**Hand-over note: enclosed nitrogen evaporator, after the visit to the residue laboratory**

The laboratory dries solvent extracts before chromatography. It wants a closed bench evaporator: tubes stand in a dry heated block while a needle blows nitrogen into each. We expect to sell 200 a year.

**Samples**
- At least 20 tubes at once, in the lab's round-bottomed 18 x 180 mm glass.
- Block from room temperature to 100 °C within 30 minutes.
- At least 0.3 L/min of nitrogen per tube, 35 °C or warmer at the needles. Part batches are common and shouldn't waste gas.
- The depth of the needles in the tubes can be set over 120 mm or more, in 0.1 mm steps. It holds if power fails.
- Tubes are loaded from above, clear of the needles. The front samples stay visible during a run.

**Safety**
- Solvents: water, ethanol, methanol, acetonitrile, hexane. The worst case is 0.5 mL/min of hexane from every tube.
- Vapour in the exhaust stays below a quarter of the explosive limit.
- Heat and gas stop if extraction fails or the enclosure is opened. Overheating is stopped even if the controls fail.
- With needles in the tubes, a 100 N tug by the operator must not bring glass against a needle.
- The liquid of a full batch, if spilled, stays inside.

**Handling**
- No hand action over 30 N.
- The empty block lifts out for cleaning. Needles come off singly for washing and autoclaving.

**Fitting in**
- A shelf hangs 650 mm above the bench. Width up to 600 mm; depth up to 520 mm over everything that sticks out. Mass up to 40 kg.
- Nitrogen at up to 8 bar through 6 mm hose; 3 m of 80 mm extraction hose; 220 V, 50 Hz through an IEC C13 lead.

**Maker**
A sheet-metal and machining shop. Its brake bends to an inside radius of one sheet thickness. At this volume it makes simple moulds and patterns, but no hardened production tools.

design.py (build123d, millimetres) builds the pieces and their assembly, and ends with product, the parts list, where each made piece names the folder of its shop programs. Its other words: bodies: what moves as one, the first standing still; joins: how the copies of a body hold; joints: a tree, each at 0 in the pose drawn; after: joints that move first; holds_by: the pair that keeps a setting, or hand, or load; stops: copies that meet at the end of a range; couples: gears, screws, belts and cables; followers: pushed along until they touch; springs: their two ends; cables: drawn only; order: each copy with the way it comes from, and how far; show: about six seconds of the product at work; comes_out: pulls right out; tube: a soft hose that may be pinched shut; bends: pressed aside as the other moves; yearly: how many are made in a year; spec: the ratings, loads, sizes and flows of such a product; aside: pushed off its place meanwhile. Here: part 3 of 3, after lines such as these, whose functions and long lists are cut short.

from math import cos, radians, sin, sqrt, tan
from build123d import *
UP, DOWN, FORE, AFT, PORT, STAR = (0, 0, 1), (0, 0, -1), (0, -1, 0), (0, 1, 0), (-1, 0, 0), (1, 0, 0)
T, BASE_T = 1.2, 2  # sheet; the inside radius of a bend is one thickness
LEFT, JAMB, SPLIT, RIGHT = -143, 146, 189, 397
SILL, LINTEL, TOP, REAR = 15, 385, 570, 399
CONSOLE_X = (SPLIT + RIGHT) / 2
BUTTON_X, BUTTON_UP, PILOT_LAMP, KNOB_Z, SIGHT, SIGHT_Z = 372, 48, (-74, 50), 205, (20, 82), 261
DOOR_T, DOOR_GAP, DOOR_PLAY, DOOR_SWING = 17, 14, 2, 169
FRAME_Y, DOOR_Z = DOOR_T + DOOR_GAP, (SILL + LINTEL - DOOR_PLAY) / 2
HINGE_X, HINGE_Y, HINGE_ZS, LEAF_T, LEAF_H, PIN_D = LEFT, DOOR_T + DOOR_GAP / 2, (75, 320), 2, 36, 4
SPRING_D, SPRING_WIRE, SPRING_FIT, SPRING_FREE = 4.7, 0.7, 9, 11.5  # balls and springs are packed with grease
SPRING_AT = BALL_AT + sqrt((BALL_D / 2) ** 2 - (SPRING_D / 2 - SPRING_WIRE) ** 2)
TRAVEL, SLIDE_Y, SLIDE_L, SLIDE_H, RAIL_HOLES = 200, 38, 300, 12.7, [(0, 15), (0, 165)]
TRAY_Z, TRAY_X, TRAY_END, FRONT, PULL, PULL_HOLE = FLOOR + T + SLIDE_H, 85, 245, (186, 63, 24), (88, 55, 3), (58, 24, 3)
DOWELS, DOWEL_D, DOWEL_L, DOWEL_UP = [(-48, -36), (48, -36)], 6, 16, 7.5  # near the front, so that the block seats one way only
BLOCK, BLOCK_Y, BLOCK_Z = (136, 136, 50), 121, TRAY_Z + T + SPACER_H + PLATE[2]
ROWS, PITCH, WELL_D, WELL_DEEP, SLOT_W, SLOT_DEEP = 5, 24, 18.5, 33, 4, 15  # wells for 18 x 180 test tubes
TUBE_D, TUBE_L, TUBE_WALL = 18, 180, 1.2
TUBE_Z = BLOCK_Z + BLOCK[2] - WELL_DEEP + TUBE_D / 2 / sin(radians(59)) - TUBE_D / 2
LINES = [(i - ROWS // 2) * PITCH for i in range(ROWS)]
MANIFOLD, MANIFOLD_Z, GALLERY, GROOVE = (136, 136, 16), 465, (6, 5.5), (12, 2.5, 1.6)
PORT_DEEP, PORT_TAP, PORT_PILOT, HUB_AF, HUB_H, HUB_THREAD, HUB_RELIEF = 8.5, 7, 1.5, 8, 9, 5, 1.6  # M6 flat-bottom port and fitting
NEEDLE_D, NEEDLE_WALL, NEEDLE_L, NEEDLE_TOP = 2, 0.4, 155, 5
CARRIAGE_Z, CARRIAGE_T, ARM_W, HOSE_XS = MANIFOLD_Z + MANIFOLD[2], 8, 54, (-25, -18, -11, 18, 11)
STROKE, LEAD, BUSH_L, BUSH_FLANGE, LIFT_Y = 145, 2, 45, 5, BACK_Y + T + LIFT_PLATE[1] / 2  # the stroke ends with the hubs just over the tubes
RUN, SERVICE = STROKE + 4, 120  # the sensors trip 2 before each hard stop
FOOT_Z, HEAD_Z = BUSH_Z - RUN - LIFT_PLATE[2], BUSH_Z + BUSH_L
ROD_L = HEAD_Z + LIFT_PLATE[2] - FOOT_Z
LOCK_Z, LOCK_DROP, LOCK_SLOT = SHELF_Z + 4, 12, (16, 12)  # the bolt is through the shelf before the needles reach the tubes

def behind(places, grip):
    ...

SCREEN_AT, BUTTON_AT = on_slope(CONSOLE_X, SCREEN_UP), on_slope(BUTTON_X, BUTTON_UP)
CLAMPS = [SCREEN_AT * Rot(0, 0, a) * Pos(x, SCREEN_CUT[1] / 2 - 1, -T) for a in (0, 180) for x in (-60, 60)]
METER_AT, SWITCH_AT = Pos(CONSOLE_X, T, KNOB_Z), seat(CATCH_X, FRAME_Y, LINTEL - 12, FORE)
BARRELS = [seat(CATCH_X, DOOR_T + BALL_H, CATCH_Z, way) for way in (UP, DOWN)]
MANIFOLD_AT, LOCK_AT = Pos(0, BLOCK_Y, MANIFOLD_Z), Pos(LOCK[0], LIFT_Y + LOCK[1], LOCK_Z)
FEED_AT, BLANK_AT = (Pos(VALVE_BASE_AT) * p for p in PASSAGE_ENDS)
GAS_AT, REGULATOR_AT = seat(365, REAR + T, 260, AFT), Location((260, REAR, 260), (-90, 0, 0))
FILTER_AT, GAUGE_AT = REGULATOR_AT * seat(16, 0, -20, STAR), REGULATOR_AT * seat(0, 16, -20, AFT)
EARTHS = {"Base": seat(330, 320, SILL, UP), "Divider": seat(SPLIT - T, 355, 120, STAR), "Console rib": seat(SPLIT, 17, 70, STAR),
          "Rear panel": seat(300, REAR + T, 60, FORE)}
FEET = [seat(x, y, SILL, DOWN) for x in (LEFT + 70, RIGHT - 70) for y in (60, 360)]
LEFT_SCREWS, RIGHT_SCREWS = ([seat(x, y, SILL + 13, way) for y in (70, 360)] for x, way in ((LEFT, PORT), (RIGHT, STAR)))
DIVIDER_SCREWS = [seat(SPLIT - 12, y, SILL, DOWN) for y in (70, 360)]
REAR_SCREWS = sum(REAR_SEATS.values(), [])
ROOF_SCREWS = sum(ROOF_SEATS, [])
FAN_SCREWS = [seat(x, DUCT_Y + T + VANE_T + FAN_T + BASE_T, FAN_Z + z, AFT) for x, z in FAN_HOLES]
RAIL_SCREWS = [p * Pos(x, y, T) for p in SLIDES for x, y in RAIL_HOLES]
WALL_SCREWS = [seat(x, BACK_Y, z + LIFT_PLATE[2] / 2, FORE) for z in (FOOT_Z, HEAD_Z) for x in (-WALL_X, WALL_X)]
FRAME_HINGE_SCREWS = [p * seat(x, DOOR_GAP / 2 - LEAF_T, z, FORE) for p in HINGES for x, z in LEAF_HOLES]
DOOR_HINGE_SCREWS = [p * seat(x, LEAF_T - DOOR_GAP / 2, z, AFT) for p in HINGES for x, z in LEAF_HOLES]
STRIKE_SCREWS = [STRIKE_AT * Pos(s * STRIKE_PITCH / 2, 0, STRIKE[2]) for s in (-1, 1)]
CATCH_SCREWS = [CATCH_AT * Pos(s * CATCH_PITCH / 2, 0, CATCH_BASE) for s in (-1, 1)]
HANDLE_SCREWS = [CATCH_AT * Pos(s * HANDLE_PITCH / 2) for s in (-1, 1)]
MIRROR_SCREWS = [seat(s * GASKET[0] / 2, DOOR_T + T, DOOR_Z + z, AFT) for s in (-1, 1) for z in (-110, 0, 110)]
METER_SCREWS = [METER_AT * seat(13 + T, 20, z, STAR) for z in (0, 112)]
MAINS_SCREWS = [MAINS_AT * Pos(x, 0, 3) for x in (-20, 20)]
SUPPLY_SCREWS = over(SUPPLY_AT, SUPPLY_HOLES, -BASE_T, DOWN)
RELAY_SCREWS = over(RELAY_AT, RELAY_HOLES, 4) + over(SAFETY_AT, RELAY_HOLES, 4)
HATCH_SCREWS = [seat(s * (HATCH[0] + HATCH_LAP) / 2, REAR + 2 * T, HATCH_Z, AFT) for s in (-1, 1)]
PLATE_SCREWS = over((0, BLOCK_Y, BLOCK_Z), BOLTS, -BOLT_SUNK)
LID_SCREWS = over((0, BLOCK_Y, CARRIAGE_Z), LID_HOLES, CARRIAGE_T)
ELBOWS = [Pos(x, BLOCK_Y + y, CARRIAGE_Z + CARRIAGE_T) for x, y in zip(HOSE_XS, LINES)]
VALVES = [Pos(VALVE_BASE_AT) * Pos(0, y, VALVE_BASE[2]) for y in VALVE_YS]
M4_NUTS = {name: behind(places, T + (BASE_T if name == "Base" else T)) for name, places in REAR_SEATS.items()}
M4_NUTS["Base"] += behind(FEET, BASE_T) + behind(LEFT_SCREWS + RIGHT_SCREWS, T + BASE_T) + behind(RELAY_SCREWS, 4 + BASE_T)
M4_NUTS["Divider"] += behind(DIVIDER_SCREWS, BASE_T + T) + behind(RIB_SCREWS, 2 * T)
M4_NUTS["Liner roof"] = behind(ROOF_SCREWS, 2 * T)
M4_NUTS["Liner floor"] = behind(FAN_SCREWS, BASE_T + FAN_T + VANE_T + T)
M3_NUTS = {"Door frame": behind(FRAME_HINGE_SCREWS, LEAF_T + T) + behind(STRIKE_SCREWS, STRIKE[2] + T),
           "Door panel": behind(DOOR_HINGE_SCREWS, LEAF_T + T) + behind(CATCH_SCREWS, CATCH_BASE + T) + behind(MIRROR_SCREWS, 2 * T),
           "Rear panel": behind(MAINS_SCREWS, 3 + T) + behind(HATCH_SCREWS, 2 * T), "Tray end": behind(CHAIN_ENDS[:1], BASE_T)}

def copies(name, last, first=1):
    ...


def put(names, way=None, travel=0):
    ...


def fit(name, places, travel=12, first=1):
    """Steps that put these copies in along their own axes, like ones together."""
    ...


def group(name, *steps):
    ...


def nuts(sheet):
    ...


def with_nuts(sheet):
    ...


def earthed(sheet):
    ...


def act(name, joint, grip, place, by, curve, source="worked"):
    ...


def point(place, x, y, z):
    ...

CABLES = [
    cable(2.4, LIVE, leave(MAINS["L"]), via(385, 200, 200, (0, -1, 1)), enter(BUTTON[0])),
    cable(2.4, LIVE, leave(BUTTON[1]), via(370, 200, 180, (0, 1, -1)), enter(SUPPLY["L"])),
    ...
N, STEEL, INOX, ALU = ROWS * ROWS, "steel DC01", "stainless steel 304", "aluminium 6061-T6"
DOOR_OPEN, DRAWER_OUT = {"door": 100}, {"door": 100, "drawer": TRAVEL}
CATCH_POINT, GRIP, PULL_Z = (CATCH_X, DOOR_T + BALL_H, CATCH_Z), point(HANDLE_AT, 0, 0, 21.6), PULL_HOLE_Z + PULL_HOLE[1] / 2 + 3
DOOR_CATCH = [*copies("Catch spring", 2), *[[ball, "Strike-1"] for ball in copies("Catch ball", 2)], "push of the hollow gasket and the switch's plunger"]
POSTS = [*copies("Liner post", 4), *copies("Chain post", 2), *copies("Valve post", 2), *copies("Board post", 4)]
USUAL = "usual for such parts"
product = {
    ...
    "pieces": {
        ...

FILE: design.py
        **{name: {"bought": size, "finish": "stainless steel"} for size, names in {
            "GLAND M16": ["Gland"], "ISO4035 M16x1.5": ["Gland nut"], "ISO4035 M8x1": ["Switch nut"], "ISO4032 M4": ["Earth nut"], "BALL 5": ["Catch ball"],
            "CLINCH M4": ["Clinch nut M4"], "CLINCH M3": ["Clinch nut M3"], "STANDOFF M4x14": ["Liner post"], "STANDOFF M4x10": ["Valve post"],
            "STANDOFF M3x10": ["Board post"], "STUD M4x16": ["Earth stud"], "STANDOFF M3x14": ["Chain post"], "DIN6799 3.2": ["Hinge clip"],
            "ISO7380 M4x8": ["Hood screw", "Console screw", "Rear screw", "Roof screw", "Rail screw", "Meter screw"], "ISO7380 M4x10": ["Wall screw", "Relay screw"],
            "ISO7380 M4x6": ["Supply screw"], "ISO7380 M4x22": ["Handle screw"], "ISO4762 M4x55": ["Fan screw"], "ISO4762 M4x35": ["Valve base screw"], "ISO4762 M4x60": ["Plate screw"],
            "ISO4762 M4x16": ["Lid screw"], "ISO4026 M4x6": ["Cartridge screw"], "ISO4026 M6x5": ["Catch plug"], "ISO10642 M3x8": ["Strike screw"],
            "ISO7380 M3x6": ["Hinge screw", "Catch screw", "Mirror screw", "Hatch screw", "Board screw", "Flag screw"],
            "ISO7380 M3x8": ["Sensor screw", "Inlet screw", "Chain screw", "Clip screw"], "ISO4762 M3x12": ["Carriage screw"], "ISO4762 M3x14": ["Motor screw"]}.items() for name in names},
    },
    "bodies": {
        "frame": ["Base-1"],
        "door": ["Door pan-1", "Door panel-1", "Pane-1", "Pane ring-1", "Reveal-1", "Mirror plate-1", "Door gasket-1", "Handle-1", "Catch body-1", *nuts("Door panel"),
                 *copies("Hinge leaf", 4, 3), *copies("Hinge screw", 8, 5), *copies("Mirror screw", 6),
                 *[c for name in ("Pane seal", "Handle spacer", "Handle screw", "Catch screw", "Catch plug", "Catch spring") for c in copies(name, 2)]],
        "upper ball": ["Catch ball-1"],
        "lower ball": ["Catch ball-2"],
        "drawer": ["Tray-1", "Tray end-1", "Drawer front-1", "Pull plate-1", "Pull cup-1", "Heater plate-1", "Cut-out-1", "Block sensor-1", "Chain end-1", "Chain screw-1",
                   *nuts("Tray end"), *copies("Spacer", 4), *copies("Spacer ring", 4), *copies("Plate screw", 4),
                   *[c for name in ("Slide runner", "Cartridge heater", "Cartridge screw", "Block pin") for c in copies(name, 2)]],
        "block": ["Block-1", *copies("Test tube", N, 2)],
        "tube": ["Test tube-1"],
        "carriage": ["Carriage-1", "Manifold-1", "Lead nut-1", "Flag-1", *copies("Ball bushing", 2), *copies("Carriage screw", 6), *copies("Flag screw", 2),
                     "Warmer cartridge-1", "Cartridge screw-3", "Temperature sensor-1", *copies("P-clip", 2), *copies("Clip screw", 2),
                     *copies("Lid screw", 8), *copies("Elbow", ROWS), *copies("Gallery ring", ROWS), *copies("Port ring", N), *copies("Needle hub", N, 2), *copies("Needle", N, 2)],
        "needle": ["Needle hub-1", "Needle-1"],
        "screw": ["Lead screw-1"],
        "lock": ["Lock bolt-1", *copies("Lock pin", 2)],
        "knob": ["Flow knob-1"],
        "button": ["Power button-1"],
        "plunger": ["Door plunger-1"],
    },
    "joins": [  # the screws of lift and fan, the set screws and the catch plugs go in with threadlocker
        *[[f"{a}-1", f"{b}-1", "weld"] for a, b in (  # TIG: stitches on cabinet and door, tight seams on liner, tray and reveal; the meter bracket is spot welded
            ("Hood skin", "Hood side"), ("Hood skin", "Divider"), ("Door frame", "Hood skin"), ("Door frame", "Hood side"), ("Console skin", "Console side"),
            ("Console skin", "Console rib"), ("Console skin", "Meter bracket"), ("Door pan", "Door panel"), ("Reveal", "Mirror plate"), ("Reveal", "Pane ring"), ("Tray", "Drawer front"),
            ("Tray", "Tray end"), ("Pull plate", "Drawer front"), ("Pull cup", "Drawer front"), ("Spigot", "Spigot flange"), ("Liner floor", "Liner front"), ("Liner floor", "Liner back"))],
        *[[side, f"Liner {name}-1", "weld"] for side in copies("Liner side", 2) for name in ("front", "floor", "back")],
        *[[spacer, "Door panel-1", "weld"] for spacer in copies("Handle spacer", 2)],
        *[[nut, f"{sheet}-1", "press"] for sheet in [*M4_NUTS, *M3_NUTS] for nut in nuts(sheet)],
        *[[post, "Base-1", "press"] for post in POSTS],
        *[[stud, f"{sheet}-1", "press"] for stud, sheet in zip(copies("Earth stud", len(EARTHS)), EARTHS)],
        *[[rod, plate, "press"] for rod in copies("Guide rod", 2) for plate in copies("Lift plate", 2)],
        *[[pin, "Heater plate-1", "press"] for pin in copies("Block pin", 2)],
        *[[pin, "Lock bolt-1", "press"] for pin in copies("Lock pin", 2)],
        *[[needle, hub, "solder"] for needle, hub in zip(copies("Needle", N), copies("Needle hub", N))],  # silver solder
        *[[tube, "Block-1", "rests"] for tube in copies("Test tube", N, 2)],
        *[[grommet, "Divider-1", "snap"] for grommet in copies("Grommet", 3)],
        *[[clip, "Touch screen-1", "clamp"] for clip in copies("Screen clamp", 4)],
        ["Liner seal-1", "Liner front-1", "glue"], ["Pane seal-1", "Pane-1", "glue"], ["Pane seal-2", "Pane-1", "glue"], ["Pane seal-1", "Door pan-1", "glue"],  # self-adhesive
        *[["Hood side-1", buffer, "glue"] for buffer in copies("Door buffer", 2)],  # self-adhesive
        ["Door gasket-1", "Mirror plate-1", "glue"],  # silicone sealant
        ["Display-1", "Touch screen-1", "glue"],  # bonded by its maker
    ],
    "joints": [
        # Both balls hold the door; their range is what the strike can lift them, not all that their springs allow
        {"name": "door", "type": "hinge", "on": "frame", "moves": "door", "at": (HINGE_X, HINGE_Y, DOOR_Z), "axis": DOWN, "range": [0, DOOR_SWING], "holds_by": ["Catch ball-1", "Strike-1"]},
        *[{"name": name, "type": "slide", "on": "door", "moves": name, "at": CATCH_POINT, "axis": way, "range": [-0.18, 1]} for name, way in (("upper ball", UP), ("lower ball", DOWN))],
        {"name": "plunger", "type": "slide", "on": "frame", "moves": "plunger", "at": tuple(SWITCH_AT.position), "axis": FORE, "range": [-1.5, 2]},
        {"name": "drawer", "type": "slide", "on": "frame", "moves": "drawer", "at": (0, BLOCK_Y, TRAY_Z), "axis": FORE, "range": [0, TRAVEL], "after": DOOR_OPEN},
        # Block and tube only lie in place, and fall back if the hand lets go
        {"name": "block", "type": "slide", "on": "drawer", "moves": "block", "at": (0, BLOCK_Y, BLOCK_Z), "axis": UP, "range": [0, 30], "comes_out": True, "holds_by": "hand", "after": DRAWER_OUT},
        {"name": "tube", "type": "slide", "on": "block", "moves": "tube", "at": (LINES[0], BLOCK_Y + LINES[0], TUBE_Z), "axis": UP, "range": [0, 60], "comes_out": True, "holds_by": "hand", "after": DRAWER_OUT},
        {"name": "screw", "type": "hinge", "on": "frame", "moves": "screw", "at": (0, LIFT_Y, FOOT_Z), "axis": UP, "range": [0, 360 * RUN / LEAD]},
        {"name": "lift", "type": "slide", "on": "frame", "moves": "carriage", "at": (0, LIFT_Y, CARRIAGE_Z), "axis": DOWN, "range": [0, RUN]},
        {"name": "lock", "type": "slide", "on": "frame", "moves": "lock", "at": tuple(LOCK_AT.position), "axis": DOWN, "range": [0, LOCK_DROP]},
        {"name": "needle", "type": "screw", "on": "carriage", "moves": "needle", "at": (LINES[0], BLOCK_Y + LINES[0], MANIFOLD_Z), "axis": DOWN, "pitch": 1,
         "range": [0, 360 * HUB_THREAD], "comes_out": True, "after": {"screw": 360 * SERVICE / LEAD, **DOOR_OPEN}},
        {"name": "flow", "type": "screw", "on": "frame", "moves": "knob", "at": (CONSOLE_X, 0, KNOB_Z), "axis": FORE, "pitch": 0.5, "range": [0, 1080]},
        {"name": "power", "type": "slide", "on": "frame", "moves": "button", "at": tuple(BUTTON_AT.position), "axis": tuple(-BUTTON_AT.z_axis.direction), "range": [0, 2]},
    ],
    "stops": [
        {"joint": "door", "at": DOOR_SWING, "between": ["Door pan-1", "Door buffer-1"]},
        *[{"joint": "drawer", "at": end, "between": ["Slide runner-1", "Slide rail-1"]} for end in (0, TRAVEL)],
        {"joint": "lift", "at": 0, "between": ["Ball bushing-1", "Lift plate-2"]},
        {"joint": "lift", "at": RUN, "between": ["Ball bushing-1", "Lift plate-1"]},
        {"joint": "lock", "at": LOCK_DROP, "between": ["Lock pin-2", "Lift plate-1"]},
    ],
    "bends": [["Door gasket-1", "Door frame-1"]],
    "couples": [{"follows": "lift", "drive": "screw", "ratio": LEAD / 360, "between": ["Lead nut-1", "Lead screw-1"]}],
    "followers": [
        *[{"joint": name, "between": [ball, "Strike-1"], "toward": -1} for name, ball in zip(("upper ball", "lower ball"), copies("Catch ball", 2))],
        {"joint": "plunger", "between": ["Door plunger-1", "Door panel-1"], "toward": 1},
        {"joint": "lock", "between": ["Lock pin-1", "Carriage-1"], "toward": 1},
    ],
    "springs": [{"copy": spring, "from": [ball, point(p, 0, 0, SPRING_AT)], "to": ["door", point(p, 0, 0, SPRING_AT + SPRING_FIT)]}
                for spring, ball, p in zip(copies("Catch spring", 2), ("upper ball", "lower ball"), BARRELS)],
    "cables": CABLES,
    "order": [
        *[with_nuts(sheet) for sheet in [*M4_NUTS, *M3_NUTS]],
        group("hood", put("@Hood skin"), put("@Hood side", PORT, 30), put("@Divider", STAR, 30), put("@Door frame", DOWN, 380), put(copies("Grommet", 3), STAR, 8),
              put(["Door switch-1", "Door plunger-1"], FORE, 30), put("Switch nut-1", AFT, 30),
              put(copies("Hinge leaf", 2), FORE, 20), fit("Hinge screw", FRAME_HINGE_SCREWS), put("Strike-1", FORE, 20), fit("Strike screw", STRIKE_SCREWS)),

        group("console", put("@Console skin"), put("Meter bracket-1", AFT, 30), put("Console rib-1", PORT, 10), put("@Console side", STAR, 30), earthed("Console rib"),
              put(["Flowmeter-1", "Flow knob-1", "Meter glass-1", "Meter float-1", "Meter scale-1"], AFT, 40), fit("Meter screw", METER_SCREWS),
              put(["Touch screen-1", "Display-1"], tuple(SCREEN_AT.z_axis.direction), 35), fit("Screen clamp", [p * Rot(-90, 0, 0) for p in CLAMPS], 5),
              put(["Power switch-1", "Power button-1"], tuple(BUTTON_AT.z_axis.direction), 45), fit("Panel nut", behind([BUTTON_AT], T), 42)),
        group("liner", put("@Liner floor"), put("Liner back-1", UP, 10), put("Liner side-1", PORT, 10), put("Liner side-2", STAR, 10), put("Liner front-1", FORE, 10),
              put("Liner seal-1", FORE, 10), put("Gland-1", UP, 12), put("Gland nut-1", DOWN, 12)),
        group("spigot", put("Spigot flange-1"), put("Spigot-1", AFT, 10)),
        group("tray", put("Drawer front-1"), put("Pull cup-1", AFT, 10), put("Pull plate-1", FORE, 10), put("Tray-1", AFT, 25), put("@Tray end", AFT, 10),
              put("Chain end-1", UP, 10), put("Chain screw-1", UP, 20)),
        group("heater", put("Heater plate-1"), put(copies("Block pin", 2), UP, 10), put(copies("Cartridge heater", 2), AFT, 95), put(copies("Cartridge screw", 2), DOWN, 8),
              put("Block sensor-1", DOWN, 20), put("Cut-out-1", AFT, 8)),
        *[group(f"needle {i}", put(f"Needle hub-{i}"), put(f"Needle-{i}", DOWN, 10)) for i in range(1, N + 1)],
        group("carriage", put("Manifold-1"), put("Warmer cartridge-1", AFT, 55), put("Cartridge screw-3", UP, 10), put("Temperature sensor-1", AFT, 8),
              put(copies("Gallery ring", ROWS), UP, 5), put("Carriage-1", UP, 10), fit("Lid screw", LID_SCREWS, 20), fit("Elbow", ELBOWS, 8),
              put(copies("Ball bushing", 2), UP, 25), put("Lead nut-1", DOWN, 12), put(copies("Carriage screw", 4), UP, 15), put(copies("Carriage screw", 6, 5), DOWN, 15),
              put("Flag-1", UP, 40), put(copies("Flag screw", 2), UP, 8), put(copies("P-clip", 2), UP, 10), put(copies("Clip screw", 2), UP, 20)),
        group("lock", put("Lock bolt-1"), put("Lock pin-2", AFT, 15)),
        group("head", put("Lift plate-2"), put("Limit sensor-2", DOWN, 10), put(copies("Sensor screw", 4, 3), DOWN, 10)),
        group("lift", put("Lift plate-1"), put(copies("Guide rod", 2), UP, 12), put(["Lift motor-1", "Lead screw-1"], DOWN, ROD_L), put(copies("Motor screw", 4), UP, 16),
              put("Limit sensor-1", DOWN, 10), put(copies("Sensor screw", 2), DOWN, 10), put("@lock", UP, 240), put("@carriage", UP, 80), put("Lock pin-1", AFT, 15), put("@head", UP, 30),
              put(copies("Port ring", N), DOWN, 10), [put(f"@needle {i}", DOWN, 10) for i in range(1, N + 1)]),
        group("valves", put("Valve base-1"), put("Hose fitting-1", FORE, 10), put("Blanking plug-1", AFT, 10), [put(valve, UP, 8) for valve in copies("Solenoid valve", ROWS)]),
        group("regulator", put("Regulator-1"), fit("Gas filter", [FILTER_AT]), fit("Pressure sensor", [GAUGE_AT])),
        group("rear", put("@Rear panel"), put("Mains inlet-1", AFT, 35), fit("Inlet screw", MAINS_SCREWS), put("Data socket-1", AFT, 25), put("Panel nut-2", FORE, 25),
              put("Gas inlet-1", AFT, 25), put("Inlet nut-1", FORE, 25), put("@regulator", FORE, 35), put("Panel nut-3", AFT, 35), put("Hatch-1", AFT, 10), fit("Hatch screw", HATCH_SCREWS)),
        group("glazing", put("Pane-1"), put("Pane seal-1", FORE, 5), put("Pane seal-2", AFT, 5)),
        group("mirror", put("Mirror plate-1"), put("Reveal-1", FORE, 5), put("Pane ring-1", FORE, 5)),
        group("catch", put("Catch body-1"), fit("Catch ball", BARRELS, 30), fit("Catch spring", BARRELS, 30), fit("Catch plug", BARRELS, 20)),
        group("inner door", put("@Door panel"), put(copies("Handle spacer", 2), FORE, 10)),
        group("door", put("Door pan-1"), put("@inner door", AFT, 20), put("Handle-1", FORE, 10), fit("Handle screw", HANDLE_SCREWS, 25),
              put("@glazing", AFT, 20), put("@mirror", AFT, 15), fit("Mirror screw", MIRROR_SCREWS), put("Door gasket-1", AFT, 10), put("@catch", AFT, 10),
              fit("Catch screw", CATCH_SCREWS), put(copies("Hinge leaf", 4, 3), AFT, 10), fit("Hinge screw", DOOR_HINGE_SCREWS, first=5)),
        group("load", put("Block-1"), put(copies("Test tube", N), UP, 40)),
        group("cabinet", put("@Base"), put(POSTS, DOWN, 18), fit("Foot", FEET),
              put("@liner", UP, 30), put(["Chain end-2", "P-clip-3"], UP, 10), put(["Chain screw-2", "Clip screw-3"], UP, 20),
              [{"put": [f"Slide rail-{i}", f"Slide runner-{i}"], "path": [(0, 0, 12), (0, -340, 0)]} for i in (1, 2)], fit("Rail screw", RAIL_SCREWS, 20),
              put("@tray", FORE, 280), put(copies("Spacer ring", 4), UP, 500), put(copies("Spacer", 4), UP, 500), put("@heater", UP, 470),
              fit("Plate screw", PLATE_SCREWS, 65), put("Airflow switch-1", AFT, 50), put("Fan-1", AFT, 50), put("@spigot", AFT, 20), fit("Fan screw", FAN_SCREWS, 60),
              put("@lift", UP, 455), fit("Wall screw", WALL_SCREWS), put("@Liner roof", UP, 20), fit("Roof screw", ROOF_SCREWS),
              put("@valves", UP, 30), put(copies("Valve base screw", 2), UP, 40), put("@hood", FORE, 440), fit("Hood screw", LEFT_SCREWS + DIVIDER_SCREWS),
              put(copies("Door buffer", 2), PORT, 10),
              put("Power supply-1", UP, 30), fit("Supply screw", SUPPLY_SCREWS), put(["Heater relay-1", "Safety relay-1"], UP, 30), fit("Relay screw", RELAY_SCREWS),
              put("Control board-1", UP, 30), put(copies("Board screw", 4), UP, 10), put("@console", UP, 570), fit("Console screw", RIGHT_SCREWS),
              {"put": copies("Console screw", 5, 3), "path": [(20, 0, 0), (0, 0, -15), (0, 400, 0)]},
              put("@rear", AFT, 50), fit("Rear screw", REAR_SCREWS), {"put": ["@load"], "path": [(0, 0, DOWEL_UP + 0.3), (0, -220, 0)]}),
        # It is the door that is brought to the cabinet, until the strike snaps in between the balls
        put("@door"), {**put("@cabinet", AFT, 40), "aside": {"Catch ball-1": (0, 0, 0.6), "Catch ball-2": (0, 0, -0.6)}},
        put(copies("Hinge pin", 2), UP, 40), put(copies("Hinge clip", 4), PORT, 12),
    ],
    "show": [
        {"move": {"door": 100}, "seconds": 1}, {"move": {"drawer": TRAVEL}, "seconds": 1}, {"move": {"drawer": 0}, "seconds": 1}, {"move": {"door": 0}, "seconds": 1},
        {"move": {"screw": 360 * STROKE / LEAD, "flow": 720}, "seconds": 2.5},
    ],
    "spec": {
        "size": [RIGHT - LEFT, None, TOP], "grams": 35000, "volts": 220, "watts": 350, "bar": 8, "range_c": [5, 100],  # from the room's temperature: it does not cool
        "hot": {"Cartridge heater-1": 145, "Cartridge heater-2": 145, "Warmer cartridge-1": 75},
        "mates": [["Manifold-1", "M6 port"], ["Needle hub-1", "M6 fitting"]],
        "wetted": ["Test tube-1", "Needle-1"], "meets": ["water", "ethanol", "methanol", "acetonitrile", "hexane"],
        "work": [{"drive": "screw", "by": "motor", "out": "lift", "travel": RUN, "newtons": 30, "rated": 400}],
        "loads": [{"in": "Manifold-1", "bar": 2}, {"in": "Valve base-1", "bar": 2}, {"on": "Block-1", "newtons": 15, "way": DOWN}],
        "flows": [
            {"of": "nitrogen", "bar": 2, "bore": 2, "in": point(FEED_AT, 0, 0, 12), "out": point(VALVES[0], 0, 0, -3)},
            {"of": "nitrogen", "bar": 2, "bore": 1, "in": point(ELBOWS[0], 0, 10, 10), "out": (LINES[0], BLOCK_Y + LINES[0], MANIFOLD_Z + NEEDLE_TOP - NEEDLE_L + 2)},
        ],
        "acts": [
            {"act": "push the gas hose in", "mate": "6 mm hose", "hold": "Gas inlet-1", "at": point(GAS_AT, 0, 0, 10), "by": ["bought collet and O-ring"],
             "curve": [[0, 0], [4, 8], [10, 15], [15, 20]], "source": USUAL},
            act("key press", "power", "Power button-1", point(BUTTON_AT, 0, 0, 2.3), ["bought switch's spring and latch"], [[0, 2], [1.5, 4], [1.7, 3], [2, 5]], USUAL),
            act("door", "door", "Handle-1", GRIP, DOOR_CATCH, [[0, 15], [0.5, 2], [0.9, -18], [1.1, 0.5], [110, 0.5]]),
            act("drawer", "drawer", "Drawer front-1", (0, FRAME_Y + BASE_T, PULL_Z), ["bought slides' closing springs and grease"], [[0, 20], [30, 25], [32, 5], [TRAVEL, 5]], USUAL),
            act("lift", "block", "Block-1", (BLOCK[0] / 2 - 1.5, BLOCK_Y, BLOCK_Z), ["weight"], [[0, 26], [30, 26]]),
            act("fitting nut", "needle", "Needle hub-1", (LINES[0], BLOCK_Y + LINES[0], MANIFOLD_Z - 5), [["Needle hub-1", "Manifold-1"], ["Needle hub-1", "Port ring-1"]],
                [[0, 200], [20, 15], [90, 3], [360 * HUB_THREAD, 3]], USUAL),
            act("tube from hole", "tube", "Test tube-1", (LINES[0], BLOCK_Y + LINES[0], TUBE_Z + TUBE_L - 20), ["weight"], [[0, 0.3], [60, 0.3]]),
            act("shut the drawer", "drawer", "Pull plate-1", (0, FRAME_Y - PULL[2], PULL_Z), ["bought slides' closing springs and grease"], [[TRAVEL, 5], [34, 5], [32, 8], [30, -15], [0, -15]], USUAL),
            act("shut the door", "door", "Handle-1", GRIP, DOOR_CATCH, [[110, 0.5], [1.1, 0.5], [0.9, 21], [0.5, 5], [0, -12]]),
            act("set the flow", "flow", "Flow knob-1", (CONSOLE_X, -17, KNOB_Z), ["bought valve's stem packing"], [[0, 60], [20, 30], [1080, 30]], USUAL),
        ],
    },
}
